**Jet-powered target drone**

**Who and why**
- A range contractor flies unarmed targets past one navy's air-defence crews, using its own launcher, radar lens and scoring gear.
- Targets must come back from land or sea and fly again.

**Flight**
- Top speed 120 m/s; 6 g turns at launch mass.
- At least 12 minutes at full thrust.
- 2 kg of scoring gear, or none, without upsetting the balance.
- 24 kg with payload, before fuel.

**Launcher, fixed**
- Two 13 mm thick plates, inner faces 219 mm apart, each pull the body forward by a 14.5 mm slot: 2.5 kN a side, about 15 g.
- Guide grooves 10.5 mm high, 322 mm further ahead at the same height, inner faces 220 mm apart.

**Other interfaces**
- 110 mm radar lens, looking forward.
- Ground lead with an M12 A-coded plug (IEC 61076-2-101). The safety key must not fit its socket.

**Size**
- Rigged span up to 2.3 m.
- Body crate, wings off: 2.8 x 0.8 x 0.5 m inside.

**Coming down**
- No runway or net. Touchdown below 6.5 m/s at any fuel state; normal recovery starts at 70 m/s or less.
- Floats until collected.
- On command, lost link or autopilot failure, thrust stops and it comes down, even at top speed or with the main battery dead.

**Upkeep**
- Wings, engine and servos change on deck with hand tools.

**Making and cost**
- 50 a year.
- Unit cost up to €30,000; all tooling up to €40,000.
- The maker is a small sheet-metal and plastics workshop. It cannot laminate fibre, and has two assemblers.

# The design

**What the loads are**

I plan on 27 kg before fuel and 8 kg of kerosene, so 35 kg at launch. That already exceeds the mass target. A 6 g turn asks 6 x 35 x 9.81 = 2.1 kN of lift. The launcher pulls 2.5 kN on each side. The descent system must also work at 120 m/s, where dynamic pressure is 8.8 kPa, against 3.0 kPa at 70 m/s.

**Coming down without a runway**

A belly landing loses. With 0.6 m² of wing and a lift coefficient of 0.9, the loaded aircraft still flies at 32 m/s when it meets the water. I use a parachute: 3.7 m across, with a drag coefficient of 1.6, it gives 17 m² of drag area and 5.7 m/s at 35 kg.

Opened fully at 120 m/s, that area would pull about 150 kN. The canopy is therefore reefed to 0.26 m² for three seconds: 8.8 kPa x 0.26 m² x an opening factor of 1.6 = 3.7 kN. The anchor is set at 4 kN, astern and upward. It stands on the spine between the main frames, 31 mm ahead of the balance point, so with empty tanks the aircraft hangs about 15 degrees nose high.

A servo hook holds the hatch in the crown. Its face is concentric with the servo, so the hatch's pull puts no torque on it. A 40 N drogue spring throws the hatch off.

**Where the engine goes**

The engine is a bought 240 N turbojet, 108 mm in diameter. A pod on the back would breathe freely, but with its shaft about 170 mm above the centre line it would pitch the nose by 240 x 0.17 = 41 N m as the throttle moves. Inside the tail the shaft lies 12 mm below the centre line, which leaves 3 N m.

Air enters under the belly and reaches the bell through a closed duct and a removable airbox. The jet leaves through a 72 mm stainless pipe inside an 83 mm shroud. The 5 mm passage between them carries cooling air, and ceramic wrap covers the shroud.

**Fuel around the balance point**

One ten-litre tank behind the wing joiner would move the loaded balance about 50 mm aft, behind the neutral point, which I calculate at station 1,186 mm from the tail outlet. Two five-litre tanks sit 139 mm behind and ahead of the joiner instead. The rear one empties first. Dry balance is at 1,207, and fuel only moves it forward.

That balance needs 2.4 kg in the nose, as eight steel plates of 0.3 kg. They come off as scoring gear goes in.

**Wings that come off**

A one-piece wing would cut the upper shell open for over 400 mm and run through the space of both tanks. Two wings on a 30 mm tube need only round holes. One M5 screw locks each wing, and its aileron plug mates as it slides home.

Half the lift, 1,050 N, acts 413 mm outboard of the carry-through tube's end: 434 N m. The joiner's section modulus is 1,550 mm³, so it sees 280 MPa. 6061 yields at about that stress; 7075-T6 has roughly 500 MPa. The tapped lock holes lie far out, where bending is small.

**Skins the workshop can make**

Laminated shells are ruled out. Printed shells would mean many joints over 2.5 m. I form polycarbonate sheet over simple tools, 2 mm on the body and 1.8 mm on the wings, and bond it to frames. The seams split at the widest line, with draft. Glass tape laid in epoxy behind them would be fibre work, which the workshop can't do. Sintered PA12 battens, 1.2 mm thick, back the seams beyond the aluminium strips, and the wings' leading edges; the longest runs are in two pieces.

The sheet is soft, so plywood webs divide the wing skins. A panel 64 mm wide buckles at about 7 MPa; I estimate 4.9 MPa in a 6 g turn.

The tooling limit also decides the complex shapes. Tail panels, control surfaces, ducts and hatch sills are sintered in PA12, without moulds. Hollow pieces are left open at one end to let powder out. Frames are laser cut from 6061, 5 mm in the middle and 12 mm at the tail, where 8 mm dowels are bonded into their edges. Both tanks share one rotation-moulding tool.

**Five surfaces, one drive**

The ailerons ask most. At 70 m/s and 20 degrees, a hinge-moment coefficient of 0.2 gives 0.2 x 3,000 Pa x 0.018 m² x 0.055 m = 0.6 N m. The bought servo is rated at 0.9 N m and peaks at 2.4. Above 70 m/s the autopilot reduces throw, to 7 degrees at 120 m/s, which again asks about 0.6 N m.

Servo arm and horn are both 24 mm, so the ratio is 1:1. Even at peak torque and full throw the pushrod carries 2.4 / (0.024 x cos 20°) = 106 N, against rod ends rated at 2.4 kN. Each surface turns on a 3 mm stainless pin in six plastic bushes.

**Stopping when something fails**

The termination receiver holds in the relay that feeds engine, fuel valve and surface servos. When it lets go, thrust stops, and then the hatch opens. The latch runs from either of two batteries. The key socket is B-coded; the ground socket is A-coded.

Electrical looms run along the left side and fuel hoses along the right, through grommets. A firewall separates fuel and engine bays.

**Building and servicing**

Tanks, trays and parachute are built between frames on the bench, then bonded into the lower shell. Engine bay, upper shell, engine, tail and wings follow; hatches and nose close it.

The engine's lugs are 136 mm wide. The hatch's frame is 144 mm clear, but only about 137 mm between its screw bosses. Eight hatch screws, two airbox screws and four engine screws free it, along with its hose and plug. A surface servo comes out on its cover with four screws, once its pushrod is off. The latch servo's lower screws lie 47 mm below the rim of the parachute box, behind its front wall, so that wall has a panel. With the parachute out, four screws free the panel, two the hook and then its arm, two the switch and four the servo; its lead unplugs under the avionics hatch. The tanks and jet pipe are built in: replacing them means cutting bonds.

**Check against the brief**

- Dry mass, 24 kg: missed; estimated at 27 kg. Trim plates and unlaminated skins are part of the price. I see no cheap way to take out 3 kg: can you accept 27 kg, which the sums above already use, plus what the tail anchor, the hatch's release by hand and the surface servos' plugs, all asked for below, add?
- Span, 2.3 m: met, 2.00 m over the pods.
- Crate: met, 2.53 x 0.68 x 0.44 m with wings and joiner off.
- Launcher: sizes met. The spool necks, 14 mm thick and long, suit 13 mm plates with 14.5 mm slots; the guide pins, 322 mm ahead, are 10 mm for 10.5 mm grooves. The collars measure 218 mm across, inside 219 and 220. The pull of 2.5 kN a side bends a neck at up to 130 MPa, but the stud behind it narrows to 7.6 mm: its preload and stress are still to be calculated; the frames' bonds to the skins are to be tested under it. Flying speed at the rail's end must exceed about 32 m/s; to be tested.
- Speed, 120 m/s: to be tested. Even at full static thrust, total drag area may not exceed 240 / 8,800 = 0.027 m². The drag is still to be estimated.
- 6 g: to be tested. The joiner has margin; the skin figure is an estimate.
- Endurance, 12 minutes: to be tested. 8 kg at about 0.57 kg a minute gives 14.
- Payload and balance: plates provide for 0 to 2 kg; the 21 mm stability margin is to be tested.
- Radar lens: it fits and faces forward, but the 38 mm aluminium nose tip shades about an eighth of it; its echo is to be tested.
- Touchdown, 6.5 m/s: calculated at 5.0 to 5.7 m/s; to be tested. The load of the canopy's second opening is not settled: three reefed seconds from 120 m/s leave 35 kg at about 45 m/s, where 17 m² filled at once would pull 21 kN. The real peak must be worked out against the anchor's 4 kN, then tested.
- Floating: to be tested. The dry bay gives about 12 litres, the tanks 10 and the foam 0.8, besides what the structure displaces. With full tanks, 35 kg needs 34 litres of sea water: whether the structure gives the missing 11 has to be worked out.
- Flying again: not shown. The tail lands first, with 570 J at 35 kg, and the sea floods the engine; the tail's strength and the engine's flushing have to be settled.
- Safe stop: missed. Thrust stops and the hatch opens, and every failure case of that is to be tested; but a termination at top speed pitches the nose up and may overload the wings. While the canopy pulls straight astern, the fin also stands in the riser's way. The reefed canopy must pull from a second anchor at the tail end, behind the fin, and pass to the spine only as it opens fully. That anchor, its release and their mass have to be worked out, and the balance with them: half a kilo at the tail end would use up the 21 mm stability margin.
- Ground plug and key: met by the codings.
- Deck service: met for the wings, with one screw each. Not shown for the five surface servos: their leads have no plug in the model yet, and each needs one at the servo. The engine passes the hatch's bosses with about 0.5 mm a side, which is to be tested. Met for the latch servo while its hatch is open, through the panel in the parachute box. Missed if that servo dies with the hatch shut, since nothing outside turns the hook: a release by hand has to be worked out.
- Volume: the processes suit 50 a year; the hours for two assemblers are to be worked out, then tested. No joint needs fibre work: sintered battens back the body's seams and the wings' leading edges, and their bonds are to be tested. At the tail's rim the battens come within 0.5 mm of the exhaust wrap, so the heat there is to be tested too.
- Unit cost and tooling: not costed; quotes must be asked for before release. Sheet forming, mould-free sintering and the shared tank tool serve them.

The surfaces have no mass balance, and flutter has not been calculated. That must be cleared before 120 m/s. Kerosene can crack stressed polycarbonate, so spills on the skins need testing too.

The model that follows has neither the tail anchor, nor the hatch's release by hand, nor the surface servos' plugs. I won't release it until all three are in.

design.py (build123d, millimetres) builds the pieces and their assembly, and ends with product, the parts list, where each made piece names the folder of its shop programs. Its other words: bodies: what moves as one, the first standing still; joins: how the copies of a body hold; joints: a tree, each at 0 in the pose drawn; stops: copies that meet at the end of a range; loops: pins that close a linkage; followers: pushed along until they touch; springs: their two ends; cables: drawn only; order: each copy with the way it comes from, and how far; show: about six seconds of the product at work; yearly: how many are made in a year; spec: the ratings, loads, sizes and flows of such a product; drives: what moves each axis; tools: tool points with their payload; balances: it walks, flies, swims or balances. Part 1 of 4:

FILE: design.py
"""Unarmed jet aerial target: rail launched, recovered by parachute.

In the pieces and their places, X runs forward from the tail outlet, Y to the left wing, Z up from the body's seam.
The whole aircraft then stands with its nose toward -Y.
"""
import math
from bisect import bisect
from collections import namedtuple
from functools import cache

from build123d import *


# ---------------------------------------------------------------- body
LENGTH = 2500
SEAM_Z = 191.5  # the seam above the lowest point, the drain mast
BODY = [  # station, half width, height above the seam, depth below it
    (0, 49, 38, 62), (130, 76, 70, 84), (240, 97, 96, 98), (400, 107, 107, 106), (520, 108, 108, 108), (1840, 108, 108, 108),
    (2000, 104, 101, 107), (2150, 96, 89, 105), (2290, 80, 65, 98), (2350, 67, 53, 85), (2410, 46, 38, 56), (2470, 19, 19, 19)]
SCOOP = [(0, 20, 40), (130, 36, 80), (240, 48, 115), (400, 57, 145), (520, 60, 159), (650, 60, 172), (790, 60, 177)]  # station, half width, depth
SCOOP_X, NOSE_X, TIP_X = 790, 2230, 2470  # where belly, nose cone and nose tip are joined
WALL = 2
DRAFT = 2
BOND, TRIM = 0.15, 0.09  # glue line; each skin's share of it at a butt joint
LINING = WALL + BOND
Hatch = namedtuple("Hatch", "rear front half screws")  # screws a side; button heads, as the skin is too thin to countersink
ENGINE_HATCH, FUEL_HATCH = Hatch(505, 766, 90, 4), Hatch(789, 972, 84, 3)
CHUTE_HATCH, AVIONICS_HATCH = Hatch(1545, 1795, 74, 0), Hatch(1847, 2198, 70, 5)
HATCH_CORNER, HATCH_GAP, STATION_STEP = 12, 0.8, 15
SILL_IN, SILL_END, SILL_OUT, SILL_T, HATCH_SCREW_EDGE, BOSS_DEPTH = 18, 8, 10, 4, 7, 14.5
VENT_L, VENT_W = 72, 10  # eight slots in the engine hatch let in the air that cools the bay and the jet pipe
VENTS = [(x, y) for x in (636, 716) for y in (-33, -12, 12, 33)]
DRAINS, DRAIN_D = {0: (765, 90), -1: (812, 76)}, 5  # station and angle, in the belly and under the fuel tray
BATTEN_W, BATTEN_T = 24, 1.2  # sintered, behind each seam that has no strip
TAPE_W, TAPE_T, TAPE_ROOM = 5, 2.35, 1.6  # foam tape, squeezed by a third
RING_HALF, RING_WEB, NOSE_SCREW_X = 20, 5, 2238
NOSE_WAYS = ((75.5, -8), (-75.5, -8), (32.5, 56))  # across and height of the holes for two aerial leads and the pitot hose
NOSE_SCREWS = [(side, angle) for side in (1, -1) for angle in (30, 90, 150)]
TIP_R, TIP_SPIGOT_D, TIP_SPIGOT_L, PITOT_D = 19, 32, 10, 3
AERIAL, SCORING_AERIAL = (2312, 90, -1), (2281, 124, -1)  # station, angle from the left seam, upper (1) or lower (-1) half
SOCKETS = [(2156, 172, 1), (2183, 172, 1)]  # ground supply and safety key; M12 codings A and B (IEC 61076-2-101) keep each plug to its own
STATIC_PORT = (2074, 17, 1)
MAST, MAST_D, MAST_L, MAST_FLANGE_D, MAST_FLANGE_T, MAST_BOSS = (563, 90, -1), 12, 27.5, 30, 2, 12
MOUTH_X, MOUTH_Z, MOUTH_W, MOUTH_H, LIP = 820, -143, 100, 60, 5
DUCT_X, DUCT_Z, DUCT_OUTLET, AIRBOX_SCREW_Y = 690, -75, (96, 60), 57  # where the duct turns up and the airbox sits on it
DUCT_WALL, DUCT_FLANGE, DUCT_FLANGE_T, JOINT_LAP = 2, 6, 3, 12

# ---------------------------------------------------------------- frames
PLY, PLATE, TRAY_T, TAIL_FRAME_T, FRAME_RIM = 6, 5, 3, 12, 14
TAIL_FRAMES = (218, 340)  # their middles, where the tail's dowels sit
ENGINE_FRAME_X, AVIONICS_BULKHEAD_X = 580, 1830
FIREWALL_T, FIREWALL_HOLE_D = 1, 10
FIREWALL_X = SCOOP_X - JOINT_LAP - FIREWALL_T
FIREWALL_WAYS = {"tail": (91.8, 5.4), "engine": (44, 64), "fuel": (-36, 64), "vent": (-68, 14)}  # across and height
JOINER_X, BOX_L = 1238, 44  # the wing's mean quarter chord; room between the main frames
TANK_BAY = 224
MAIN_FRAMES = (JOINER_X - BOX_L / 2 - PLATE, JOINER_X + BOX_L / 2)
TANK_BULKHEADS = (MAIN_FRAMES[0] - TANK_BAY - PLATE, MAIN_FRAMES[1] + PLATE + TANK_BAY)
TRAY_Z, TRAY_HALF, TRAY_NOSE_HALF, TAB_W, TAB_Y = -55, 86, 68, 24, 44
LEDGE_L, LEDGE_H, LIMBER_D = 140, 10, 16
STRIP_Y, STRIP_W, STRIP_T = 105.1, 20, 3
STRIPS = ((SCOOP_X - JOINT_LAP, MAIN_FRAMES[0]), (MAIN_FRAMES[1] + PLATE, AVIONICS_BULKHEAD_X))
LANE_Y, LANE_Z, LANE_W, LANE_H, LANE_LEAN = 90, 27, 13, 29, 17  # loom on the left, fuel lines on the right
VENT_HOLE, RIB_HOLE_D, GROMMET_LIP = (66, -50, 14), 8.2, 1.5  # across, height, diameter
LOOM_WAYS = {"engine": (-2.5, 5), "aft": (-9.5, 7), "left aileron": (8, 4), "right aileron": (3, 4)}  # place in the lane, diameter
CLIPS, CLIP_ANGLE, CLIP_REACH = (540, 680), 3.7, 12.3
SADDLE_Y, SADDLE_T, SADDLE_H, SADDLE_PITCH = 46, 14, 56, 44
CARRY_D, CARRY_WALL, CARRY_HALF, LEAD_IN = 36, 3.5, 64, 1  # the carry-through tube; the chamfer of every bore that the joiner enters
CARRY_SEAT = CARRY_D + 0.2  # with the glue line
BLOCK_Y, BLOCK_Z, BLOCK_T, BLOCK_H, BLOCK_PITCH = 92, -4, 20, 30, 20
TAP_DEPTH, TAP_RUN_OUT, TAP_DRILL = 11, 3, {3: 2.5, 4: 3.3, 5: 4.2, 10: 8.5}
SPOOL_COLLAR_D, SPOOL_COLLAR_L, SPOOL_D, SPOOL_L, SPOOL_HEAD_D, SPOOL_HEAD_L, SPOOL_THREAD, SPOOL_THREAD_L, SPANNER_PITCH = 42, 7, 14, 14, 18, 4, 10, 18, 29
GUIDE_X, GUIDE_COLLAR_D, GUIDE_COLLAR_L, GUIDE_D, GUIDE_L, GUIDE_THREAD, GUIDE_THREAD_L = 1560, 16, 4, 10, 10, 6, 12

# ---------------------------------------------------------------- engine and fuel
ENGINE_X, ENGINE_Z, ENGINE_D, ENGINE_L = 330, -12, 108, 346  # nozzle exit and shaft
BELL_X, BELL_D = ENGINE_X + 300, 72
NOZZLE = ((0, 31), (70, 42), (78, 42))  # distance from its exit and outer radius, up to its flange
ENGINE_BOLTS, LUG_T = (534, 558), 3
BEAM_Y, BEAM = 62, 12
BEAM_X = TAIL_FRAMES[1] + TAIL_FRAME_T / 2
BEAM_L = ENGINE_FRAME_X - BEAM_X
PIPE_D, SHROUD_D, PIPE_T = 72, 83, 0.5
PIPE_END, SHROUD_END = 30, 1  # the shroud runs on past the pipe to the tail's rim: the jet draws air between them, and never meets the skin
WRAP_T, WRAP_START, WRAP_END = 3, 322, 3
NOZZLE_BARE = 10  # the nozzle's wrap ends short of the exit, clear of the cooling air's way into the pipe
FLANGE_D, FLANGE_T, FLANGE_PCD, FLANGE_STANDOFF, COOLING_SLOTS = 118, 1, 106, 2, 12
FLANGE_X = TAIL_FRAMES[1] - TAIL_FRAME_T / 2 - FLANGE_STANDOFF - FLANGE_T
CUSHION_WALL, CUSHION_LIP = 3, 1.5
TANK_Z, TANK_R, TANK_WALL, TANK_HALF, NECK_R, NECK_L, BUNG_D = -10, 92, 3, TANK_BAY / 2 - CUSHION_LIP, 27.5, 14, 24  # 5 litres each
CLUNK_D, CLUNK_L, CLUNK_AT = 16, 24, (0, -80.5, -118)  # from the bung
TANKS = (MAIN_FRAMES[0] - TANK_BAY / 2, MAIN_FRAMES[1] + PLATE + TANK_BAY / 2)

# ---------------------------------------------------------------- wings and tail
# rows: span, leading edge, trailing edge, thickness; hinge: two points (x, span); the moving surface runs from inner to outer; its pin ends at plug
Panel = namedtuple("Panel", "rows hinge inner outer horn lugs plug")
WING = Panel(((135, 1456, 1032, 51), (925, 1068, 888, 22)), ((1134, 135), (931, 925)), 593, 922, 680, (612, 760, 897), 912)
TAILPLANE = Panel(((60, 465, 165, 36), (337, 107, -9, 12), (352, 72, -19, 9), (364, 28, -26, 6), (372, -14, -31, 3)), ((200, 104), (33, 337)), 104, 328, 125, (142, 225, 308), 353)
FIN = Panel(((55, 642, 128, 43), (236, 132, -9, 15), (243, 92, -14, 10), (248, 30, -18, 4)), ((155, 104), (40, 232)), 104, 232, 123, (136, 175, 214), 237)
WING_Z, DROOP, FIN_LIE = 62, 24, 30
PANEL_SOLID, SURFACE_SOLID = 25, 30  # the hollows of a tail panel and of a moving surface end so far short of outer
TAIL_DRAIN_D, TAILPLANE_DRAIN, ELEVATOR_DRAIN = 4, 15, -11  # drains under the drooped tips; how far ahead of the hinge
EDGE, SKIN = 1.4, 1.8  # trailing edge; wing skin
ROOT_Y, WING_TIP_Y, TIP_PLUG = WING.rows[0][0], WING.rows[1][0], 15
RIBS = [(135, 6, 1180), (330, 6, 1136), (586, 4, 1060)]  # span, thickness, station of the cable hole
SPAR_T, FRONT_SPAR, REAR_SPAR = 3, 0.18, 0.73  # shares of the chord
# Ply webs between the spars keep the skin's panels narrow. At the joiner's end a turn of 6 g puts 4.9 MPa into panels 64 wide, which buckle at 7
STRINGER, REAR_STRINGER, OUTER_STRINGER, OUTER_STRINGER_Y, INNER_STRINGER_X = 0.36, 0.55, 0.44, 735, (1200, 1162)
TENON = {FRONT_SPAR: 12, REAR_SPAR: 8}  # height of the tenons between each spar and the ribs
JOINER_D, JOINER_PLAY, JOINER_WALL, JOINER_HALF, LOCK_Y, LOCK_SEAT = 30, 0.05, 3, 345, 308, 18.5
INCIDENCE_X, DOWEL_D, TAIL_DOWEL_L, TAIL_DOWEL_FEET = 1410, 8, 60, (62, 78)  # ISO 2338 dowels
PRESSED_D, BONDED_D, DOWEL_FLOAT = 7.97, 8.1, 1.5  # their holes in aluminium; the second dowel of a pair has that much room along the chord
INCIDENCE_WALL, INCIDENCE_T = 4, 6
WING_PLUG_D, WING_PLUG_L, WING_SOCKET_D, WING_SOCKET_L = 8, 10, 14, 20
FILLET = [(50, 1560, 1010, 72), (92, 1535, 1022, 60), (112, 1484, 1031, 54), (135, 1456, 1032, 51)]
FILLET_SPLIT, FILLET_WALL = 1290, 2.5
POD_Y, POD_D, POD_BORE, POD_X, POD_L, POD_NOSE, POD_HOLLOW, POD_SCREWS = 985, 32, 25, 925, 175, 52, 114, (960, 1010)
POD_TAIL, POD_CONE, POD_STING_D, POD_SPIGOT = 87, 12, 9, 14
POD_FIN, POD_FIN_Y, POD_FIN_T = [(872, 0), (848, 62), (862, 64), (970, 14), (984, 0)], 928, 3  # the upper half of its outline
PYLON = (975, 1040, 930, 13)

# ---------------------------------------------------------------- hinges and linkages, the same on all five surfaces
THROW, PIN_D, NOSE_R, NOSE_BEVEL, HINGE_GAP, END_GAP = 20, 3, 4, 25, 0.8, 3
LUG_W, BUSH_D, BUSH_FLANGE = 5, 4.5, 0.75
PIN_BORE, GRUB_D, GRUB_L, PLIERS_GAP = 3.3, 4, 8, 8  # the pin's way between its bushes; the M4 grub screw forms its thread there
BUSH_L, BUSH_FLOAT, SURFACE_WALL = 5, 0.2, 1.6
KNUCKLE = LUG_W / 2 + 2 * BUSH_FLANGE + BUSH_FLOAT  # from a lug's middle to the seat of the moving surface's own bush
LINK, ARM, ARM_T, BALL_W = 58, 24, 3, 6  # pushrod between ball centres; servo arm and horn are equal, so 1:1
HORN_FOOT = (-26, -7)
SERVO_L, SERVO_W, SERVO_H, SERVO_AXIS, SERVO_TOP, SERVO_EAR, SERVO_EAR_T = 36, 15, 33, 9, -6, -12, 2.5
SERVO_HOLES = [(x, y) for x in (-13, 31) for y in (-3.8, 3.8)]
SPLINE_D, SPLINE_TEETH = 5.9, 25  # 25-tooth servo spline
COVER_L, COVER_W, COVER_AT, COVER_Z, COVER_SEAT = 58, 50, (LINK + SERVO_AXIS, -18), -8, 1.5
COVER_SCREWS = [(COVER_AT[0] + x, y) for x in (-24, 24) for y in (-34, 0)]
PILOT_D = 2.3  # for 2.9 thread-forming screws

# ---------------------------------------------------------------- recovery
CROWN_Z, HATCH_OPEN, HATCH_AWAY, TONGUE_Y, TONGUE_W, TONGUE_L = BODY[4][2], 50, 80, 34, 18, 12
LATCH_X, LATCH_Z, LATCH_TURN, KEEPER_R, KEEPER_D, KEEPER_PLAY = CHUTE_HATCH.front - 7, 60, 45, 24, 4, 0.2
SWITCH_AT, SWITCH_PRESSED = (13.2, -16), 0.7  # set by the servo's end point, 0.3 a degree
SWITCH_HOLE_AT, SERVO_HOLE_AT, LEAD_HOLE_D = (36, 50), (0, 42), 8
CHUTE_X, CHUTE, FLOAT = (CHUTE_HATCH.rear + CHUTE_HATCH.front) / 2, (190, 128, 125), (300, 130, 20)
CHUTE_BOX_WALL, CHUTE_PLAY, RAIL_IN = 1.6, 2, 8
CHUTE_Z = TRAY_Z + CHUTE_BOX_WALL
PANEL_X = CHUTE_X + CHUTE[0] / 2 + CHUTE_PLAY  # the inner face of the box's front wall, flush with its panel
PANEL_HALF, PANEL_FOOT, PANEL_TOP, PANEL_T, PANEL_SINK, PANEL_SEAT, PANEL_WAY = 30, 17, 75, 4, 2.6, 12.5, 20
PANEL_SCREWS = [(y, z) for y in (-25, 25) for z in (26, 67)]
DROGUE_D, DROGUE_H, DROGUE_Z = 80, 20, CHUTE_Z + CHUTE[2]
RISER_EYE, RISER_EYE_D, RISER_EYE_RIM, RISER_LUG_T, RISER_BOLTS = (JOINER_X, 119), 12, 8, 12, (85, 97)
RISER_D, RISER_NOTCH_L, RISER_NOTCH_W, RISER_TAPES = 4, 19, 12, (1370, 1490)
LUG_SLOT_L, LUG_SLOT_W = BOX_L + 5, RISER_LUG_T + 3

# ---------------------------------------------------------------- equipment on the trays
Unit = namedtuple("Unit", "x y length width height")
# Every tray screw lies under its hatch's opening, or within 10 degrees of it for a ball-ended key.
AIR_TRAP, PUMP, FILTER, VALVE = Unit(909, -58, 90, 44, 46), Unit(918, -19, 70, 28, 30), Unit(840, 2, 52, 22, 24), Unit(831, -36, 36, 22, 24)
ENGINE_CONTROL, JUNCTION, VENT_VALVE = Unit(848, 44, 70, 50, 20), Unit(926, 58, 56, 40, 20), Unit(828, -68, 30, 22, 34)
SCORER, TERMINATOR, BEACON = Unit(2150, 32, 60, 44, 26), Unit(2152, -24, 56, 36, 18), Unit(2068, -14, 50, 22, 16)
MAIN_PACK, SPARE_PACK = Unit(1940, -46, 140, 45, 40), Unit(2074, -46, 56, 32, 20)
AUTOPILOT, ISOLATOR_H, ISOLATOR_PITCH = Unit(2054, 36, 84, 56, 36), 15, (100, 40)
BOARD, SPACER_H, BOARD_PITCH = Unit(1919, 38, 130, 84, 1.6), 8, (120, 74)
EAR, EAR_T, PORT_H = 5, 3, 8
STRAP_T, STRAP_W, STRAP_FOOT, STRAP_TAB = 1.5, 22, 15, 14
LENS_Z, LENS_D, LENS_PCD, LENS_FOOT, LENS_PLATE_T = -17, 110, 44, 2, 3
FILM_AERIAL, FILM_L, FILM_W, FILM_T = (1990, 160, 1), 79, 10, 0.6  # the termination receiver's own aerial, aslant inside the skin
# trim weights of 0.3 kg, which come off one by one as payload goes in. Two nuts hold them, and the reflector's plate in front of them
WEIGHTS, WEIGHT_T, WEIGHT_INSET, WEIGHT_BOLTS = 8, 3, 15, ((62, 4), (-62, 4))
PLUGS = {"battery": (-38, -33), "engine": (-57, -18), "aft": (-56, 8), "left aileron": (-26, 36), "right aileron": (-42, 36),
         "autopilot": (58, 10), "termination": (58, -20), "scorer": (47, -37), "ground": (34, -37), "key": (34, -28), "spare": (47, -28), "latch": (48, 14)}

LOW, HIGH = (Align.CENTER, Align.CENTER, Align.MIN), (Align.CENTER, Align.CENTER, Align.MAX)
CUT, KEEP = Mode.SUBTRACT, Mode.INTERSECT


def polar(radius, degrees):
    return radius * math.cos(math.radians(degrees)), radius * math.sin(math.radians(degrees))


def slab(x0, x1, y0, y1, z0, z1):
    return Solid.make_box(x1 - x0, y1 - y0, z1 - z0, Plane(origin=(x0, y0, z0)))


def rod(diameter, start, end):
    way = Vector(end) - Vector(start)
    return Solid.make_cylinder(diameter / 2, way.length, Plane(origin=start, z_dir=way))


def tapped(mouth, way):
    """A blind M5 hole, with the tap drill's run-out."""
    mouth, way = Vector(mouth), Vector(way)
    return [rod(5, mouth, mouth + way * TAP_DEPTH), rod(TAP_DRILL[5], mouth, mouth + way * (TAP_DEPTH + TAP_RUN_OUT))]


def facing(point, way):
    """A place at the point whose Z looks that way."""
    return Plane(origin=point, z_dir=way).location


# ================================================================ the body's lines
def read(rows, x):
    """The rows' sizes at station x, on curves that pass through them without overshoot."""
    def slope(i, c):
        near = rows[max(i - 1, 0):i + 2]
        rates = [(b[c] - a[c]) / (b[0] - a[0]) for a, b in zip(near, near[1:])]
        return rates[0] if len(rates) == 1 else 2 * rates[0] * rates[1] / sum(rates) if rates[0] * rates[1] > 0 else 0
    k = min(max(bisect([r[0] for r in rows], x) - 1, 0), len(rows) - 2)
    a, b = rows[k], rows[k + 1]
    h = b[0] - a[0]
    t = (x - a[0]) / h
    return [(1 + 2 * t) * (1 - t) ** 2 * a[c] + t * (1 - t) ** 2 * h * slope(k, c) + t * t * (3 - 2 * t) * b[c] + t * t * (t - 1) * h * slope(k + 1, c)
            for c in range(1, len(a))]


def outside(x, angle, side, scoop):
    """A point of the skin: an ellipse with draft at the seam, blended with the scoop under the rear body."""
    half, top, bottom = read(BODY, x)
    c, s = polar(1, angle)
    r = 1 / math.hypot(c / half, s / (top if side > 0 else bottom))
    if scoop:
        wide, deep = read(SCOOP, x)
        r = (r ** 16 + ((c / wide) ** 4 + (s / deep) ** 4) ** -4) ** (1 / 16)
    return Vector(x, r * c * (1 - math.tan(math.radians(DRAFT)) * s * (1 - s * s) ** 2), side * r * s)


def skin(x, angle, side, scoop=False):
    """That point, and the skin's outward normal there."""
    around = outside(x, angle + 0.01, side, scoop) - outside(x, angle - 0.01, side, scoop)
    along = outside(x + 0.1, angle, side, scoop) - outside(x - 0.1, angle, side, scoop)
    return outside(x, angle, side, scoop), around.cross(along).normalized() * side


def on_skin(x, angle, side, scoop=False):
    return facing(*skin(x, angle, side, scoop))


@cache
def contour_points(x, side, inset, scoop=False):
    count, points = 48 if scoop else 16, []
    for k in range(count + 1):
        p, n = skin(x, 180 * k / count, side, scoop)
        q = p - Vector(0, n.Y, n.Z) * (inset / (n.Y ** 2 + n.Z ** 2))
        points.append(q if 0 < k < count else Vector(x, q.Y, 0))
    return points


def contour(x, side, inset, scoop=False):
    """Half of the section at x, that far inside the skin."""
    points = contour_points(x, side, inset, scoop)
    return Edge.make_spline(points, parameters=list(range(len(points))))


def skin_height(x, y, inset):
    """The upper skin's height at that place, that far inside it."""
    return contour(x, 1, inset).intersect(Plane.XZ.offset(-y)).vertex().Z


def stretches(x0, x1):
    """That length of the body, divided where its parallel part begins and ends."""
    ends = [x0, *(x for x, *_ in BODY[4:6] if x0 < x < x1), x1]
    return list(zip(ends, ends[1:]))


def stations(x0, x1, scoop=False):
    if not scoop and BODY[4][0] <= x0 and x1 <= BODY[5][0]:
        return [x0, x1]
    count = max(round((x1 - x0) / STATION_STEP), 3)
    return [x0 + (x1 - x0) * k / count for k in range(count + 1)]


def layer(x0, x1, side, inset, thickness, scoop=False):
    """Sections of a layer that follows the skin."""
    pairs = [(contour(x, side, inset, scoop), contour(x, side, inset + thickness, scoop)) for x in stations(x0, x1, scoop)]
    return [Face(Wire([o, Edge.make_line(o @ 1, i @ 1), i, Edge.make_line(i @ 0, o @ 0)])) for o, i in pairs]


def filled(x0, x1, side, inset, scoop=False):
    """Sections of all that lies within one half, that far inside the skin."""
    return [Face(Wire([e := contour(x, side, inset, scoop), Edge.make_line(e @ 1, e @ 0)])) for x in stations(x0, x1, scoop)]


def whole(x, inset, scoop=False):
    return Face(Wire([contour(x, 1, inset), contour(x, -1, inset, scoop)]))


def frame_outline(x, inset=LINING):
    """The room inside the shells at x, laid flat."""
    halves = [[Vector(p.Y, p.Z) for p in contour_points(x, side, inset, side < 0 and x < SCOOP_X)] for side in (1, -1)]
    halves[1][0], halves[1][-1] = halves[0][0], halves[0][-1]
    face = Face(Wire([Edge.make_spline(h, parameters=list(range(len(h)))) for h in halves]))
    return face if face.normal_at().Z > 0 else -face


def across(x):
    """The place of a flat piece that stands across the body with its rear face at x."""
    return Plane.YZ.offset(x).location


# ================================================================ the lines of wing and tail
def foil(share, thickness):
    """Half the thickness of the symmetric NACA four-digit section at that share of the chord."""
    return 5 * thickness * (0.2969 * share ** 0.5 - 0.126 * share - 0.3516 * share ** 2 + 0.2843 * share ** 3 - 0.1036 * share ** 4) + EDGE / 2 * share


SHARES = [(k / 14) ** 2 for k in range(15)]  # close together at the nose


def section(y, lead, trail, thickness):
    upper = [Vector(lead + (trail - lead) * u, y, foil(u, thickness)) for u in SHARES]
    halves = [Edge.make_spline([Vector(p.X, y, s * p.Z) for p in upper], parameters=list(range(len(upper)))) for s in (1, -1)]
    return Face(Wire([*halves, Edge.make_line(halves[0] @ 1, halves[1] @ 1)]))


@cache
def blade(panel):
    return Solid.make_loft([section(*row).outer_wire() for row in panel.rows], ruled=True)


def wing_row(y):
    root, tip = WING.rows
    return [a + (b - a) * (y - root[0]) / (tip[0] - root[0]) for a, b in zip(root, tip)]


def wing_point(share, y, inset=0):
    """A point of the wing's upper face, that far inside it."""
    def at(u, span):
        _, lead, trail, thickness = wing_row(span)
        return Vector(lead + (trail - lead) * u, span, foil(u, thickness))
    n = (at(share + 1e-6, y) - at(share, y)).cross(at(share, y) - at(share, y + 1)).normalized()
    p = at(share, y) - Vector(n.X, 0, n.Z) * (inset / (n.X ** 2 + n.Z ** 2))
    return p if share else Vector(p.X, y, 0)


def wing_line(y, inset):
    """The upper face's line from nose to tail, up to where it meets the chord."""
    low, high = 0.5, 1.0
    for _ in range(30):
        low, high = ((low + high) / 2, high) if wing_point((low + high) / 2, y, inset).Z > 0 else (low, (low + high) / 2)
    points = [wing_point(u * low, y, inset) for u in SHARES]
    return points[:-1] + [Vector(points[-1].X, y, 0)] if inset else points


def wing_spline(y, inset, side=1):
    points = [Vector(p.X, y, side * p.Z) for p in wing_line(y, inset)]
    nose = Vector(-0.1, 0, 1.1) * points[1].Z * side  # leaves the seam with draft
    return Edge.make_spline(points, [Vector(nose.X, 0, side * nose.Z), (points[-1] - points[-2]) * 1.04], parameters=list(range(len(SHARES))), scale=False)


@cache
def wing_room():
    return Solid.make_loft([Wire([wing_spline(y, SKIN + BOND, side) for side in (1, -1)]) for y in (ROOT_Y, WING_TIP_Y)], ruled=True)


def headroom(x, y):
    """Half the height inside the wing's skins."""
    low, high = 0.0, 1.0
    for _ in range(24):
        low, high = ((low + high) / 2, high) if wing_point((low + high) / 2, y, SKIN + BOND).X > x else (low, (low + high) / 2)
    return wing_point(low, y, SKIN + BOND).Z


def sweep_of(panel):
    (x0, y0), (x1, y1) = panel.hinge
    return math.degrees(math.atan2(x0 - x1, y1 - y0))


def hinge_x(panel, y, ahead=0):
    angle = math.radians(sweep_of(panel))
    return panel.hinge[0][0] - (y - panel.hinge[0][1]) * math.tan(angle) + ahead / math.cos(angle)


def on_hinge(panel, y):
    """A place on the hinge line: Y runs out along it, X forward."""
    return Location((hinge_x(panel, y), y, 0), (0, 0, sweep_of(panel)))


def pin_ends(panel):
    return panel.inner + 5, panel.plug


def pin_length(panel):
    first, last = pin_ends(panel)
    return round((last - first) / math.cos(math.radians(sweep_of(panel))))


def lead_way(panel):
    """Where a tail servo's lead leaves its panel, as (station, span)."""
    p = (on_hinge(panel, panel.horn) * Pos(COVER_AT[0], -60, 0)).position
    return round(p.X + 8), 100


def hatch_screws(hatch):
    """Station, angle and half of each screw, in a row along both sides."""
    out = []
    for k in range(hatch.screws):
        x = hatch.rear + 18 + (hatch.front - hatch.rear - 36) * k / (hatch.screws - 1)
        angle = min(range(300, 900), key=lambda a: abs(outside(x, a / 10, 1, False).Y - hatch.half + HATCH_SCREW_EDGE)) / 10
        out += [(x, angle, 1), (x, 180 - angle, 1)]
    return out


def radial(x, turn, r0, r1):
    return (x, *polar(r0, turn)), (x, *polar(r1, turn))


def shell_holes(side):
    """Diameter, outer end and inner end of each hole drilled in the upper (1), lower (-1) or belly (0) shell."""
    holes = []
    if side:
        holes += [(d + 1, (x, s * 112, 0), (x, s * 98, 0)) for x, d in ((JOINER_X, SPOOL_COLLAR_D), (GUIDE_X, GUIDE_COLLAR_D)) for s in (1, -1)]
    if side > 0:
        holes += [(d, (x, s * 104, WING_Z), (x, s * 66, WING_Z)) for x, d in ((JOINER_X, JOINER_D + 1), (RIBS[0][2], 10)) for s in (1, -1)]
        holes += [(d, p + n * 2, p - n * 6) for d, (p, n) in (*((16.2, skin(*s)) for s in SOCKETS), (PITOT_D, skin(*STATIC_PORT)))]
    if side < 1:
        p, n = skin(*DRAINS[side], -1, side == 0)
        holes += [(DRAIN_D, p + n * 2, p - n * 6)]
    if side == 0:
        p, n = skin(*MAST, True)
        holes += [(MAST_D + 0.3, p + n * 2, p - n * 6)]
    for panel, turn in {1: [(FIN, 90)], 0: [(TAILPLANE, -DROOP), (TAILPLANE, 180 + DROOP)], -1: []}[side]:
        holes += [(d, *radial(x, turn, 112, 84)) for x, d in (*((x, DOWEL_D + 0.5) for x in TAIL_FRAMES), (lead_way(panel)[0], 12))]
    return holes


def nose_holes(side):
    places = [(4.5, (NOSE_SCREW_X, angle, s)) for s, angle in NOSE_SCREWS if s == side] + [(6.2, a) for a in (AERIAL, SCORING_AERIAL) if a[2] == side]
    return [(d, p + n * 2, p - n * 6) for d, (p, n) in ((d, skin(*at)) for d, at in places)]


def hatch_holes(hatch):
    return [(4.5, p + n * 2, p - n * 6) for p, n in (skin(*s) for s in hatch_screws(hatch))]


def hatch_plan(hatch, grow=0):
    return Pos((hatch.rear + hatch.front) / 2, 0) * RectangleRounded(
        hatch.front - hatch.rear + 2 * grow, 2 * (hatch.half + grow), max(HATCH_CORNER + grow, 3), mode=Mode.PRIVATE)


def hatch_prism(hatch, grow=0):
    with BuildSketch() as plan:
        add(hatch_plan(hatch, grow))
    return Solid.extrude(plan.face(), (0, 0, 130))


def opening(hatch):
    """The sill is narrower at the hatch's ends, where it has no screws."""
    return hatch._replace(rear=hatch.rear - SILL_IN + SILL_END, front=hatch.front + SILL_IN - SILL_END)


def slots(places, length, width):
    """Routed down through the crown."""
    with BuildPart() as cuts:
        with BuildSketch(Plane.XY.offset(80)):
            with Locations(places):
                RectangleRounded(length, width, SLOT_R)
        extrude(amount=50)
    return cuts.part


SLOT_R = 3.5
WIDE_HATCHES = (ENGINE_HATCH, FUEL_HATCH)  # they reach so far down the sides that their long edges are trimmed level
HATCH_SLOTS = {ENGINE_HATCH: (VENTS, VENT_L, VENT_W), CHUTE_HATCH: ([(CHUTE_HATCH.rear, 0)], 2 * RISER_NOTCH_L, RISER_NOTCH_W)}
LUG_SLOT = ([(JOINER_X, 0)], LUG_SLOT_L, LUG_SLOT_W)


# ================================================================ body: shells, hatches, nose and intake
def trim(x0, x1, side, y0=-200, y1=200):
    """What is left of a skin when its edges are trimmed for their glue lines."""
    return slab(x0 + TRIM, x1 - TRIM, y0 + TRIM, y1 - TRIM, *sorted((side * TRIM, side * 200)))


def make_upper_shell():
    with BuildPart() as shell:
        for stretch in stretches(0, NOSE_X):
            loft(layer(*stretch, 1, 0, WALL))
        add(trim(0, NOSE_X, 1), mode=KEEP)
        add([hatch_prism(h, HATCH_GAP) for h in (ENGINE_HATCH, FUEL_HATCH, CHUTE_HATCH, AVIONICS_HATCH)], mode=CUT)
        add(slots(*LUG_SLOT), mode=CUT)
        add([rod(*hole) for hole in shell_holes(1)], mode=CUT)
    return shell.part


def make_lower_shell():
    with BuildPart() as shell:
        for stretch in stretches(SCOOP_X, NOSE_X):
            loft(layer(*stretch, -1, 0, WALL))
        add(trim(SCOOP_X, NOSE_X, -1), mode=KEEP)
        add([rod(*hole) for hole in shell_holes(-1)], mode=CUT)
    return shell.part


def make_belly_shell():
    with BuildPart() as shell:
        loft(layer(0, SCOOP_X, -1, 0, WALL, scoop=True))
        add(trim(0, SCOOP_X, -1), mode=KEEP)
        add([rod(*hole) for hole in shell_holes(0)], mode=CUT)
    return shell.part


def nose_half(side):
    with BuildPart() as half:
        loft(layer(NOSE_X, TIP_X, side, 0, WALL))
        add(trim(NOSE_X, TIP_X, side), mode=KEEP)
        add([rod(*hole) for hole in nose_holes(side)], mode=CUT)
    return half.part


def make_upper_nose():
    return nose_half(1)


def make_lower_nose():
    return nose_half(-1)


def hatch_skin(hatch):
    with BuildPart() as cover:
        loft(layer(hatch.rear - 15, hatch.front + 15, 1, 0, WALL))
        add(hatch_prism(hatch), mode=KEEP)
        if hatch in WIDE_HATCHES:
            split(bisect_by=Plane.XY.offset(skin_height(hatch.front, hatch.half, 0) + 0.1))
        if hatch in HATCH_SLOTS:
            add(slots(*HATCH_SLOTS[hatch]), mode=CUT)
        if hatch.screws:
            add([rod(*hole) for hole in hatch_holes(hatch)], mode=CUT)
    return cover.part


def make_engine_hatch():
    return hatch_skin(ENGINE_HATCH)


def make_fuel_hatch():
    return hatch_skin(FUEL_HATCH)


def make_avionics_hatch():
    return hatch_skin(AVIONICS_HATCH)


def make_parachute_hatch():
    return hatch_skin(CHUTE_HATCH)


def gasket(hatch, inset=WALL + TAPE_ROOM - TAPE_T, thickness=TAPE_T, spare=0):
    with BuildPart() as seal:
        loft(layer(hatch.rear - 15, hatch.front + 15, 1, inset, thickness))
        add(hatch_prism(opening(hatch), TAPE_W - SILL_IN + spare), mode=KEEP)
        add(hatch_prism(opening(hatch), -SILL_IN - 10 * spare + 0.3), mode=CUT)
    return seal.part


def bosses(screws):
    """A blind boss for the insert behind each screw, so that no screw hole passes the gasket by."""
    add([rod(10, p - n * 4.5, p - n * BOSS_DEPTH) for p, n in screws])
    add([rod(5, p, p - n * (BOSS_DEPTH - 2.5)) for p, n in screws], mode=CUT)


def sill(hatch):
    """A frame under the opening, with a rebate for the gasket."""
    rebate, screws = gasket(hatch, 1, WALL + TAPE_ROOM - 1, 0.2), [skin(*s) for s in hatch_screws(hatch)]
    with BuildPart() as frame:
        loft(layer(hatch.rear - 15, hatch.front + 15, 1, WALL + 0.05, SILL_T))
        add(hatch_prism(hatch, SILL_OUT), mode=KEEP)
        split(bisect_by=Plane.XY.offset(min(p.Z for p, _ in screws) - 2 * SILL_OUT - 2))
        add([hatch_prism(opening(hatch), -SILL_IN), rebate], mode=CUT)
        bosses(screws)
    return frame.part


def make_engine_sill():
    return sill(ENGINE_HATCH)


def make_fuel_sill():
    return sill(FUEL_HATCH)


def make_avionics_sill():
    return sill(AVIONICS_HATCH)


def make_engine_gasket():
    return gasket(ENGINE_HATCH)


def make_fuel_gasket():
    return gasket(FUEL_HATCH)


def make_avionics_gasket():
    return gasket(AVIONICS_HATCH)


def nose_band(rear, front, inset, thickness):
    with BuildPart() as band:
        loft([whole(x, inset) for x in stations(rear, front)])
        loft([whole(x, inset + thickness) for x in stations(rear - 1, front + 1)], mode=CUT)
    return band.part


def make_nose_gasket():
    front = NOSE_X + RING_HALF - 0.5
    return nose_band(front - TAPE_W, front, WALL + TAPE_ROOM - TAPE_T, TAPE_T)


def make_hatch_rail():
    """The ledge under each side of the parachute hatch."""
    half = (CHUTE_HATCH.front - CHUTE_HATCH.rear) / 2 + SILL_OUT
    with BuildPart() as rail:
        extrude(Pos(-JOINER_X - half, 0, 0) * layer(JOINER_X, JOINER_X + 1, 1, WALL + 0.05, SILL_T)[0], amount=2 * half, dir=(1, 0, 0))
        add(slab(-half - 1, half + 1, CHUTE_HATCH.half - RAIL_IN, CHUTE_HATCH.half + SILL_OUT, 0, 120), mode=KEEP)
    return rail.part


# The tail's battens meet at its front frame, and end short of the firewall, which needs room to go in.
BATTENS = {"rear tail": (2, TAIL_FRAMES[1] - TRIM), "front tail": (TAIL_FRAMES[1] + TRIM, FIREWALL_X - 6),
           "avionics": (AVIONICS_BULKHEAD_X + PLY + 1, NOSE_X - RING_HALF - 1), "nose": (NOSE_X + RING_HALF + 2, TIP_X - 30)}


def across_seam(x, inset, side):
    """Points of the skin's section at x, that far inside it, from below the seam to above it."""
    points = []
    for k in range(-2, 3):
        half, scoop = (1 if k >= 0 else -1), k < 0 and x < SCOOP_X
        angle = math.degrees(math.asin(abs(k) / 4 * BATTEN_W / read(BODY, x)[0]))
        p, n = skin(x, angle, half, scoop)
        q = p - Vector(0, n.Y, n.Z) * (inset / (n.Y ** 2 + n.Z ** 2))
        points.append(Vector(x, side * q.Y, q.Z if k else 0))
    return points


def seam_batten(name, side):
    sections = []
    for x in stations(*BATTENS[name]):
        outer, inner = across_seam(x, LINING, side), across_seam(x, LINING + BATTEN_T, side)
        sections.append(Face(Wire.make_polygon(outer + inner[::-1])))
    with BuildPart() as batten:
        loft(sections)
        if name == "avionics" and side < 0:
            add([rod(24, p + n, p - n * 8) for p, n in (skin(*s) for s in SOCKETS)], mode=CUT)
    return batten.part


def make_left_rear_tail_batten():
    return seam_batten("rear tail", 1)


def make_right_rear_tail_batten():
    return seam_batten("rear tail", -1)


def make_left_front_tail_batten():
    return seam_batten("front tail", 1)


def make_right_front_tail_batten():
    return seam_batten("front tail", -1)


def make_left_avionics_batten():
    return seam_batten("avionics", 1)


def make_right_avionics_batten():
    return seam_batten("avionics", -1)


def make_left_nose_batten():
    return seam_batten("nose", 1)


def make_right_nose_batten():
    return seam_batten("nose", -1)


LENS_SCREWS = [(y, z + LENS_Z) for y, z in (polar(LENS_PCD / 2, a) for a in (90, 210, 330))]


def make_nose_ring():
    """Spigot for the nose cone, with the gasket's rebate ahead of its screws, and the bulkhead that carries reflector and trim weights."""
    rear, front, screws = NOSE_X - RING_HALF, NOSE_X + RING_HALF, [skin(NOSE_SCREW_X, angle, side) for side, angle in NOSE_SCREWS]
    rebate = nose_band(front - TAPE_W - 1, front + 1, 1, WALL + TAPE_ROOM - 1)
    with BuildPart() as ring:
        loft([whole(x, WALL + 0.05) for x in stations(rear, front)])
        loft([whole(x, WALL + 3.5) for x in stations(rear + RING_WEB, front + 1)], mode=CUT)
        add(rebate, mode=CUT)
        bosses(screws)
        with BuildSketch(Plane.YZ.offset(rear - 1)):
            with Locations(LENS_SCREWS):
                Circle(4.5)  # room for the heads, when all weights are off
            with Locations(*WEIGHT_BOLTS):
                Circle(3.1)
            with Locations(*NOSE_WAYS):
                Circle(4.5)
            tab_slots()
        extrude(amount=RING_WEB + 1.5, mode=CUT)
        with BuildSketch(Plane.YZ.offset(rear)):  # sockets that keep the bolts from turning
            with Locations(*WEIGHT_BOLTS):
                Circle(8.5)
                RegularPolygon(5.1, 6, major_radius=False, mode=CUT)
        extrude(amount=-4)
    return ring.part


def make_trim_weight():
    with BuildPart() as weight:
        with BuildSketch():
            add(frame_outline(NOSE_X + RING_HALF, WEIGHT_INSET))
            with Locations((0, LENS_Z)):
                Circle(LENS_PCD / 2 + 8, mode=CUT)
            with Locations(*WEIGHT_BOLTS):
                Circle(3.3, mode=CUT)
        extrude(amount=WEIGHT_T)
    return weight.part


def make_reflector_plate():
    """The reflector is screwed to it on the bench. Both nuts lie outside the lens, in reach of a socket from ahead."""
    with BuildPart() as plate:
        with BuildSketch():
            with Locations((0, LENS_Z)):
                Circle(LENS_PCD / 2 + 14)
            with Locations(*WEIGHT_BOLTS):
                Circle(8)
            make_hull()
            with Locations((0, LENS_Z)):
                Circle(LENS_PCD / 2 - 8, mode=CUT)
            with Locations(LENS_SCREWS):
                Circle(2.25, mode=CUT)
            with Locations(*WEIGHT_BOLTS):
                Circle(3.3, mode=CUT)
        extrude(amount=LENS_PLATE_T)
    return plate.part


def make_nose_tip():
    """Along Z, with the pitot bore, into which the hose is bonded."""
    length = LENGTH - TIP_X
    with BuildPart() as tip:
        with BuildSketch(Plane.XZ):
            Polygon((0, -TIP_SPIGOT_L), (TIP_SPIGOT_D / 2 - 1, -TIP_SPIGOT_L), (TIP_SPIGOT_D / 2, 1 - TIP_SPIGOT_L), (TIP_SPIGOT_D / 2, 0), (TIP_R, 0),
                    (4, length - 1), (3, length), (0, length), align=None)
        revolve(axis=Axis.Z)
        Cylinder(PITOT_D / 2, 3 * length, mode=CUT)
    return tip.part


def make_drain_mast():
    """Along Z; it vents the tanks. Its flange is bonded inside the skin, and the hose into its boss."""
    with BuildPart() as mast:
        with BuildSketch(Plane.XZ):
            Polygon((2, -MAST_L - WALL), (MAST_D / 2 - 2, -MAST_L - WALL), (MAST_D / 2, -WALL), (MAST_D / 2, 0), (MAST_FLANGE_D / 2, 0), (MAST_FLANGE_D / 2, MAST_FLANGE_T),
                    (5, MAST_FLANGE_T), (5, MAST_BOSS), (3.05, MAST_BOSS), (3.05, 2), (2, 1.4), align=None)
        revolve(axis=Axis.Z)
    return mast.part


def oval(x, z, width, height):
    return Face(Wire.make_ellipse(width / 2, height / 2, Plane(origin=(x, 0, z), x_dir=(0, 1, 0), z_dir=(1, 0, 0))))


def make_intake():
    """The mouth with its round lip, on the half frame that joins the belly to the lower shell."""
    rear, front, radius = SCOOP_X - JOINT_LAP, SCOOP_X + JOINT_LAP, read(BODY, SCOOP_X)[0]
    with BuildPart() as intake:
        extrude(filled(rear, front, -1, LINING, scoop=True)[0], amount=JOINT_LAP - 1, dir=(1, 0, 0))
        extrude(filled(SCOOP_X - 2, front, -1, WALL + 3)[0], amount=4, dir=(1, 0, 0))  # groove for spare glue
        extrude(filled(SCOOP_X + 1, front, -1, LINING)[0], amount=JOINT_LAP - 1, dir=(1, 0, 0))
        with BuildPart():
            extrude(filled(SCOOP_X, front, -1, 0, scoop=True)[0], amount=2.5, dir=(1, 0, 0))
            add(slab(rear, front, -66, 66, -200, 0), mode=KEEP)
            add(rod(2 * (radius + BOND), (rear, 0, 0), (front, 0, 0)), mode=CUT)
        extrude(oval(SCOOP_X - 2, MOUTH_Z, MOUTH_W - LIP, MOUTH_H - LIP), amount=3.5, dir=(1, 0, 0))
        with BuildPart() as mouth:
            extrude(oval(SCOOP_X + 1, MOUTH_Z, MOUTH_W, MOUTH_H), amount=MOUTH_X - SCOOP_X - 1, dir=(1, 0, 0))
            fillet(mouth.faces().sort_by(Axis.X)[-1].edges(), LIP - 1)
        extrude(oval(rear - 1, MOUTH_Z, MOUTH_W - 2 * LIP, MOUTH_H - 2 * LIP), amount=MOUTH_X - rear + 2, dir=(1, 0, 0), mode=CUT)
        add(rod(2 * (radius - FRAME_RIM), (rear - 1, 0, 0), (front + 1, 0, 0)), mode=CUT)
        add([slab(rear - 1, front + 1, *sorted((s * (STRIP_Y - STRIP_T - BOND), s * radius)), -STRIP_W / 2 - BOND, 1) for s in (1, -1)], mode=CUT)
        add(slab(front - 6, front + 8, -80, 80, TRAY_Z - TRAY_T - 6, TRAY_Z - TRAY_T))  # ledge for the fuel tray
        add([slab(x - 3, front + 9, y - 3, y + 3, TRAY_Z - TRAY_T - 2, TRAY_Z) for x, y in FUEL_SCREWS if x < front + 11], mode=CUT)  # room for the screws' tips
    return intake.part


def elbow(centre, radius, turns, sizes, wall):
    """Oval sections round a bend in the plane of symmetry; a turn of 0 lies ahead of its centre, one of 90 above it."""
    sections = []
    for k in range(5):
        c, s = polar(1, turns[0] + (turns[1] - turns[0]) * k / 4)
        blend = (1 - math.cos(math.pi * k / 4)) / 2
        width, height = [a + (b - a) * blend + 2 * wall for a, b in zip(*sizes)]
        place = Plane(origin=(centre[0] + radius * c, 0, centre[1] + radius * s), x_dir=(0, 1, 0), z_dir=(-s, 0, c))
        sections.append(Face(Wire([Edge.make_ellipse(width / 2, height / 2, place)])))
    return sections


def duct_flange(z):
    """The joint between duct and airbox, with an ear on each side."""
    width, length = DUCT_OUTLET
    with BuildPart() as flange:
        with BuildSketch(Plane.XY.offset(z)):
            with Locations((DUCT_X, 0)):
                Ellipse(length / 2 + DUCT_FLANGE, width / 2 + DUCT_FLANGE)
                SlotOverall(2 * AIRBOX_SCREW_Y + 12, 12, rotation=90)
        extrude(amount=DUCT_FLANGE_T)
    return flange.part


AIRBOX_SCREWS = [(DUCT_X, s * AIRBOX_SCREW_Y) for s in (1, -1)]


def make_intake_duct():
    """Turns the air up, to the flange that the airbox sits on."""
    mouth, radius = (MOUTH_W - 2 * LIP, MOUTH_H - 2 * LIP), DUCT_Z - MOUTH_Z
    bend, flange = DUCT_X + radius, duct_flange(DUCT_Z - DUCT_FLANGE_T)
    with BuildPart() as duct:
        add(flange)
        for wall, mode in ((DUCT_WALL, Mode.ADD), (0, CUT)):
            loft(elbow((bend, DUCT_Z), radius, (270, 180), (mouth, DUCT_OUTLET), wall), mode=mode)
            extrude(oval(bend, MOUTH_Z, *[size + 2 * wall for size in mouth]), amount=SCOOP_X - JOINT_LAP - bend, dir=(1, 0, 0), mode=mode)
        add([rod(10, (x, y, DUCT_Z), (x, y, DUCT_Z - 12)) for x, y in AIRBOX_SCREWS])
        add([rod(5, (x, y, DUCT_Z), (x, y, DUCT_Z - 10)) for x, y in AIRBOX_SCREWS], mode=CUT)
    return duct.part


def make_airbox():
    """Turns the air aft, round the starter and into the bell: the engine breathes nothing from inside the body. It comes off forward, with two screws."""
    face, radius, flange = BELL_X + TAPE_ROOM, DUCT_X - BELL_X - TAPE_ROOM - DUCT_FLANGE_T, duct_flange(DUCT_Z)
    centre = (DUCT_X - radius, ENGINE_Z - radius)
    with BuildPart() as box:
        add([flange, rod(BELL_D + 2 * TAPE_W + 2, (face, 0, ENGINE_Z), (centre[0], 0, ENGINE_Z))])
        for wall, mode in ((DUCT_WALL, Mode.ADD), (0, CUT)):
            sections = elbow(centre, radius, (0, 90), (DUCT_OUTLET, (BELL_D, BELL_D)), wall)
            loft(sections, mode=mode)
            extrude(sections[0], amount=centre[1] - DUCT_Z, dir=(0, 0, -1), mode=mode)
        add([rod(BELL_D, (face, 0, ENGINE_Z), (centre[0], 0, ENGINE_Z)), *[rod(4.5, (x, y, DUCT_Z), (x, y, DUCT_Z + 5)) for x, y in AIRBOX_SCREWS]], mode=CUT)
    return box.part


def make_firewall():
    """Parts the fuel bay from the engine bay. Its grommets are sealed round their leads with fire-stop mastic."""
    with BuildPart() as wall:
        with BuildSketch():
            add(frame_outline(JOINER_X))
            with Locations(*FIREWALL_WAYS.values()):
                Circle(FIREWALL_HOLE_D / 2, mode=CUT)
        extrude(amount=FIREWALL_T)
    return wall.part


# ================================================================ frames, trays and fittings
TAIL_TURNS = (90, -DROOP, 180 + DROOP)
BEAM_SCREWS = [(s * BEAM_Y, ENGINE_Z - BEAM / 2) for s in (1, -1)]
FLANGE_SCREWS = [(y, z + ENGINE_Z) for y, z in (polar(FLANGE_PCD / 2, a) for a in (45, 135, 225, 315))]
SADDLE_SCREWS = [(s * SADDLE_Y, WING_Z + k * SADDLE_PITCH / 2) for s in (1, -1) for k in (1, -1)]
RISER_SCREWS = [(0, z) for z in RISER_BOLTS]
BLOCK_SCREWS = [(s * BLOCK_Y, BLOCK_Z + k * BLOCK_PITCH / 2) for s in (1, -1) for k in (1, -1)]


def batten_flats(x):
    """A flat on each side of a frame, which passes the seam's batten."""
    half = min(p.Y for p in across_seam(x, LINING + BATTEN_T + 0.1, 1))
    with Locations([(s * (half + 10), 0) for s in (1, -1)]):
        Rectangle(20, 100, mode=CUT)


def tail_frame(k):
    """A ring with three spokes, each drilled for a dowel. The skin tapers: filled epoxy closes the wedge between it and the square-cut rim."""
    x, bore = TAIL_FRAMES[k] - TAIL_FRAME_T / 2, SHROUD_D + (2 * WRAP_T, 5)[k]
    with BuildPart() as frame:
        with BuildSketch():
            add(frame_outline(x, WALL + 0.08))
            with BuildSketch(mode=CUT) as windows:
                add(frame_outline(x, 11))
                with Locations((0, ENGINE_Z)):
                    Circle(bore / 2 + (9, 12)[k], mode=CUT)
                for turn in TAIL_TURNS:
                    Rectangle(150, 16 if turn == 90 or not k else 36, rotation=turn, align=(Align.MIN, Align.CENTER), mode=CUT)
                fillet(windows.vertices(), 6)
            with Locations((0, ENGINE_Z)):
                Circle(bore / 2, mode=CUT)
            batten_flats(x)
            if k:
                with Locations(BEAM_SCREWS):
                    Circle(2.75, mode=CUT)
                with Locations(FLANGE_SCREWS):
                    Circle(2, mode=CUT)
        extrude(amount=TAIL_FRAME_T)
        add([rod(BONDED_D, (*polar(TAIL_DOWEL_FEET[k] - 1.5, turn), TAIL_FRAME_T / 2), (*polar(130, turn), TAIL_FRAME_T / 2)) for turn in TAIL_TURNS], mode=CUT)
    return frame.part


def make_rear_tail_frame():
    return tail_frame(0)


def make_front_tail_frame():
    return tail_frame(1)


def make_engine_frame():
    """Open at the top: with the airbox off, the engine slides forward and lifts out through its hatch, nose first."""
    with BuildPart() as frame:
        with BuildSketch() as outline:
            add(frame_outline(ENGINE_FRAME_X))
            with Locations((0, ENGINE_Z)):
                Circle(ENGINE_D / 2 + 1.5, mode=CUT)
                Rectangle(300, 200, align=(Align.CENTER, Align.MIN), mode=CUT)
            batten_flats(ENGINE_FRAME_X)
            limber_hole(read(SCOOP, ENGINE_FRAME_X)[1])
            with Locations((0, -116)):
                RectangleRounded(76, 64, 22, mode=CUT)
            with Locations((-VENT_HOLE[0], VENT_HOLE[1])):
                Circle(VENT_HOLE[2] / 2, mode=CUT)
            with Locations(BEAM_SCREWS):
                Circle(2.75, mode=CUT)
        extrude(amount=PLATE)
    return frame.part


def make_engine_beam():
    with BuildPart() as beam:
        add(slab(0, BEAM_L, -BEAM / 2, BEAM / 2, -BEAM / 2, BEAM / 2))
        add(tapped((0, 0, 0), (1, 0, 0)) + tapped((BEAM_L, 0, 0), (-1, 0, 0)), mode=CUT)
        add([rod(5, (x - BEAM_X, 0, -BEAM), (x - BEAM_X, 0, BEAM)) for x in ENGINE_BOLTS], mode=CUT)
    return beam.part


def lanes(sides=(1, -1)):
    for s in sides:
        with Locations((s * LANE_Y, LANE_Z)):
            SlotOverall(LANE_H, LANE_W, rotation=90 + s * LANE_LEAN, mode=CUT)


def tab_slots(mode=Mode.ADD):
    with Locations([(s * TAB_Y, TRAY_Z - TRAY_T - 0.1) for s in (1, -1)]):
        Rectangle(TAB_W + 0.2, TRAY_T + 1.5, align=(Align.CENTER, Align.MIN), mode=mode)


def limber_hole(depth=BODY[4][3]):
    with Locations((0, LINING - depth)):
        Circle(LIMBER_D / 2, mode=CUT)

def make_main_frame():
    with BuildPart() as frame:
        with BuildSketch():
            add(frame_outline(JOINER_X))
            lanes()
            limber_hole()
            with Locations((0, TANK_Z)):
                Circle(NECK_R + CUSHION_WALL, mode=CUT)
                with PolarLocations(62, 3, 215, 110, endpoint=True):
                    Circle(20, mode=CUT)
            with Locations((0, 50)):
                SlotOverall(62, 34, mode=CUT)
            with Locations(SADDLE_SCREWS + BLOCK_SCREWS + RISER_SCREWS):
                Circle(2.75, mode=CUT)
        extrude(amount=PLATE)
    return frame.part


def make_tank_bulkhead():
    """Sealed with epoxy. A limber hole lets the bays drain."""
    with BuildPart() as bulkhead:
        with BuildSketch():
            add(frame_outline(JOINER_X))
            lanes()
            tab_slots(CUT)
            with Locations((0, TANK_Z)):
                Circle(NECK_R + CUSHION_WALL, mode=CUT)
            limber_hole()
            with Locations([(s * (STRIP_Y + 2), 0) for s in (1, -1)]):
                Rectangle(2 * STRIP_T + 4.2, STRIP_W + 0.3, mode=CUT)
        extrude(amount=PLATE)
    return bulkhead.part


def make_avionics_bulkhead():
    """Closes the dry bay; it is sealed with epoxy, and its only holes hold the rubber seals of the leads."""
    with BuildPart() as bulkhead:
        with BuildSketch():
            add(frame_outline(AVIONICS_BULKHEAD_X + PLY))
            lanes((1,))
            with Locations(SWITCH_HOLE_AT, SERVO_HOLE_AT):
                Circle(LEAD_HOLE_D / 2, mode=CUT)
        extrude(amount=PLY)
    return bulkhead.part


def make_tray_ledge():
    """Bonded to each face of that bulkhead, under the floor and the tray."""
    with BuildPart() as ledge:
        Box(LEDGE_L, LEDGE_H, PLY, align=LOW)
    return ledge.part


def ears(unit, reach=EAR):
    return [(unit.x + s * (unit.length / 2 + reach), unit.y) for s in (1, -1)]


def corners(unit, pitch):
    return [(unit.x + a * pitch[0] / 2, unit.y + b * pitch[1] / 2) for a in (1, -1) for b in (1, -1)]


STRAP_HOLE = 11
FUEL_SCREWS = [p for u in (AIR_TRAP, PUMP, FILTER, VALVE, ENGINE_CONTROL, JUNCTION, VENT_VALVE) for p in ears(u)]
AVIONICS_SCREWS = [p for u in (SCORER, TERMINATOR, BEACON) for p in ears(u)]
STRAP_SCREWS = [p for u in (MAIN_PACK, SPARE_PACK) for p in ears(u, STRAP_HOLE)]
BOARD_SCREWS, ISOLATORS = corners(BOARD, BOARD_PITCH), corners(AUTOPILOT, ISOLATOR_PITCH)


def tray(rear, front, tabs, front_half=TRAY_HALF, screws=(), windows=()):
    """A shelf between two frames; tabs: from and to of each pair."""
    with BuildPart() as shelf:
        with BuildSketch():
            Polygon((rear, -TRAY_HALF), (front, -front_half), (front, front_half), (rear, TRAY_HALF), align=None) if front_half == TRAY_HALF else Polygon(
                (rear, -TRAY_HALF), (rear + 160, 2 - TRAY_HALF), (front, -front_half), (front, front_half), (rear + 160, TRAY_HALF - 2), (rear, TRAY_HALF), align=None)
            for x0, x1 in tabs:
                with Locations([((x0 + x1) / 2, s * TAB_Y) for s in (1, -1)]):
                    Rectangle(x1 - x0, TAB_W)
            if screws:
                with Locations(screws):
                    Circle(1.5, mode=CUT)  # tapped M3
            for x, y, length, width in windows:
                with Locations((x, y)):
                    RectangleRounded(length, width, 6, mode=CUT)
        extrude(amount=TRAY_T)
    return shelf.part


def under(*units):
    return [(u.x, u.y, u.length - 16, u.width - 14) for u in units]


def make_fuel_tray():
    x = TANK_BULKHEADS[0]
    return tray(SCOOP_X + JOINT_LAP + 0.5, x, [(x, x + PLATE - 0.5)], screws=FUEL_SCREWS, windows=under(AIR_TRAP, ENGINE_CONTROL, JUNCTION))


def make_parachute_floor():
    rear, front = TANK_BULKHEADS[1] + PLATE, AVIONICS_BULKHEAD_X
    return tray(rear, front, [(rear - PLATE + 0.5, rear)],
                windows=[((rear + front) / 2 + 78 * k, s * 34, 60, 48) for k in (-1.5, -0.5, 0.5, 1.5) for s in (1, -1)])


def make_flotation_block():
    """Closed-cell foam under the parachute floor; with the dry bay and the tanks it keeps the aircraft afloat."""
    with BuildPart() as block:
        with BuildSketch():
            RectangleRounded(*FLOAT[:2], 10)
        extrude(amount=FLOAT[2])
    return block.part


def make_avionics_tray():
    rear, front = AVIONICS_BULKHEAD_X + PLY, NOSE_X - RING_HALF
    return tray(rear, front, [(front, front + RING_WEB - 0.5)], TRAY_NOSE_HALF, AVIONICS_SCREWS + STRAP_SCREWS + BOARD_SCREWS + ISOLATORS,
                under(MAIN_PACK, AUTOPILOT, SCORER, TERMINATOR) + [(BOARD.x, BOARD.y, BOARD.length - 30, BOARD.width - 20)])


def seam_strip(k):
    with BuildPart() as strip:
        add(slab(0, STRIPS[k][1] - STRIPS[k][0], -STRIP_T / 2, STRIP_T / 2, -STRIP_W / 2, STRIP_W / 2))
        if k:
            add(rod(6.6, (GUIDE_X - STRIPS[k][0], -STRIP_T, 0), (GUIDE_X - STRIPS[k][0], STRIP_T, 0)), mode=CUT)
    return strip.part


def make_rear_seam_strip():
    return seam_strip(0)


def make_front_seam_strip():
    return seam_strip(1)


def make_joiner_saddle():
    """Bored along Z for the carry-through tube, which is bonded in; the main frames are screwed to its ends."""
    with BuildPart() as saddle:
        Box(BOX_L, SADDLE_H, SADDLE_T, align=HIGH)
        Hole(CARRY_SEAT / 2)
        chamfer(saddle.edges().filter_by(GeomType.CIRCLE), 0.8)
        add([h for s in (1, -1) for k in (1, -1) for h in tapped((s * BOX_L / 2, k * SADDLE_PITCH / 2, -SADDLE_T / 2), (-s, 0, 0))], mode=CUT)
    return saddle.part


def make_joiner_tube():
    """Along Z: one bore of 30 H7 for the joiner. Saddles and riser lug are threaded on it before their screws are tightened."""
    with BuildPart() as carry:
        Cylinder(CARRY_D / 2, 2 * CARRY_HALF)
        Hole(JOINER_D / 2 + 0.01)
        chamfer(carry.edges().filter_by(GeomType.CIRCLE).group_by(SortBy.RADIUS)[0], LEAD_IN)
    return carry.part


def make_launch_block():
    with BuildPart() as block:
        Box(BOX_L, BLOCK_T, BLOCK_H)
        add(rod(SPOOL_THREAD, (0, -BLOCK_T, -BLOCK_Z), (0, BLOCK_T, -BLOCK_Z)), mode=CUT)
        add([h for s in (1, -1) for k in (1, -1) for h in tapped((s * BOX_L / 2, 0, k * BLOCK_PITCH / 2), (-s, 0, 0))], mode=CUT)
    return block.part


def stud(thread, length, relief):
    """A thread below z = 0, with its lead-in and its relief."""
    return [(0, -length), (thread / 2 - 1, -length), (thread / 2, 1 - length), (thread / 2, -relief), (thread * 0.38, -relief), (thread * 0.38, 0)]
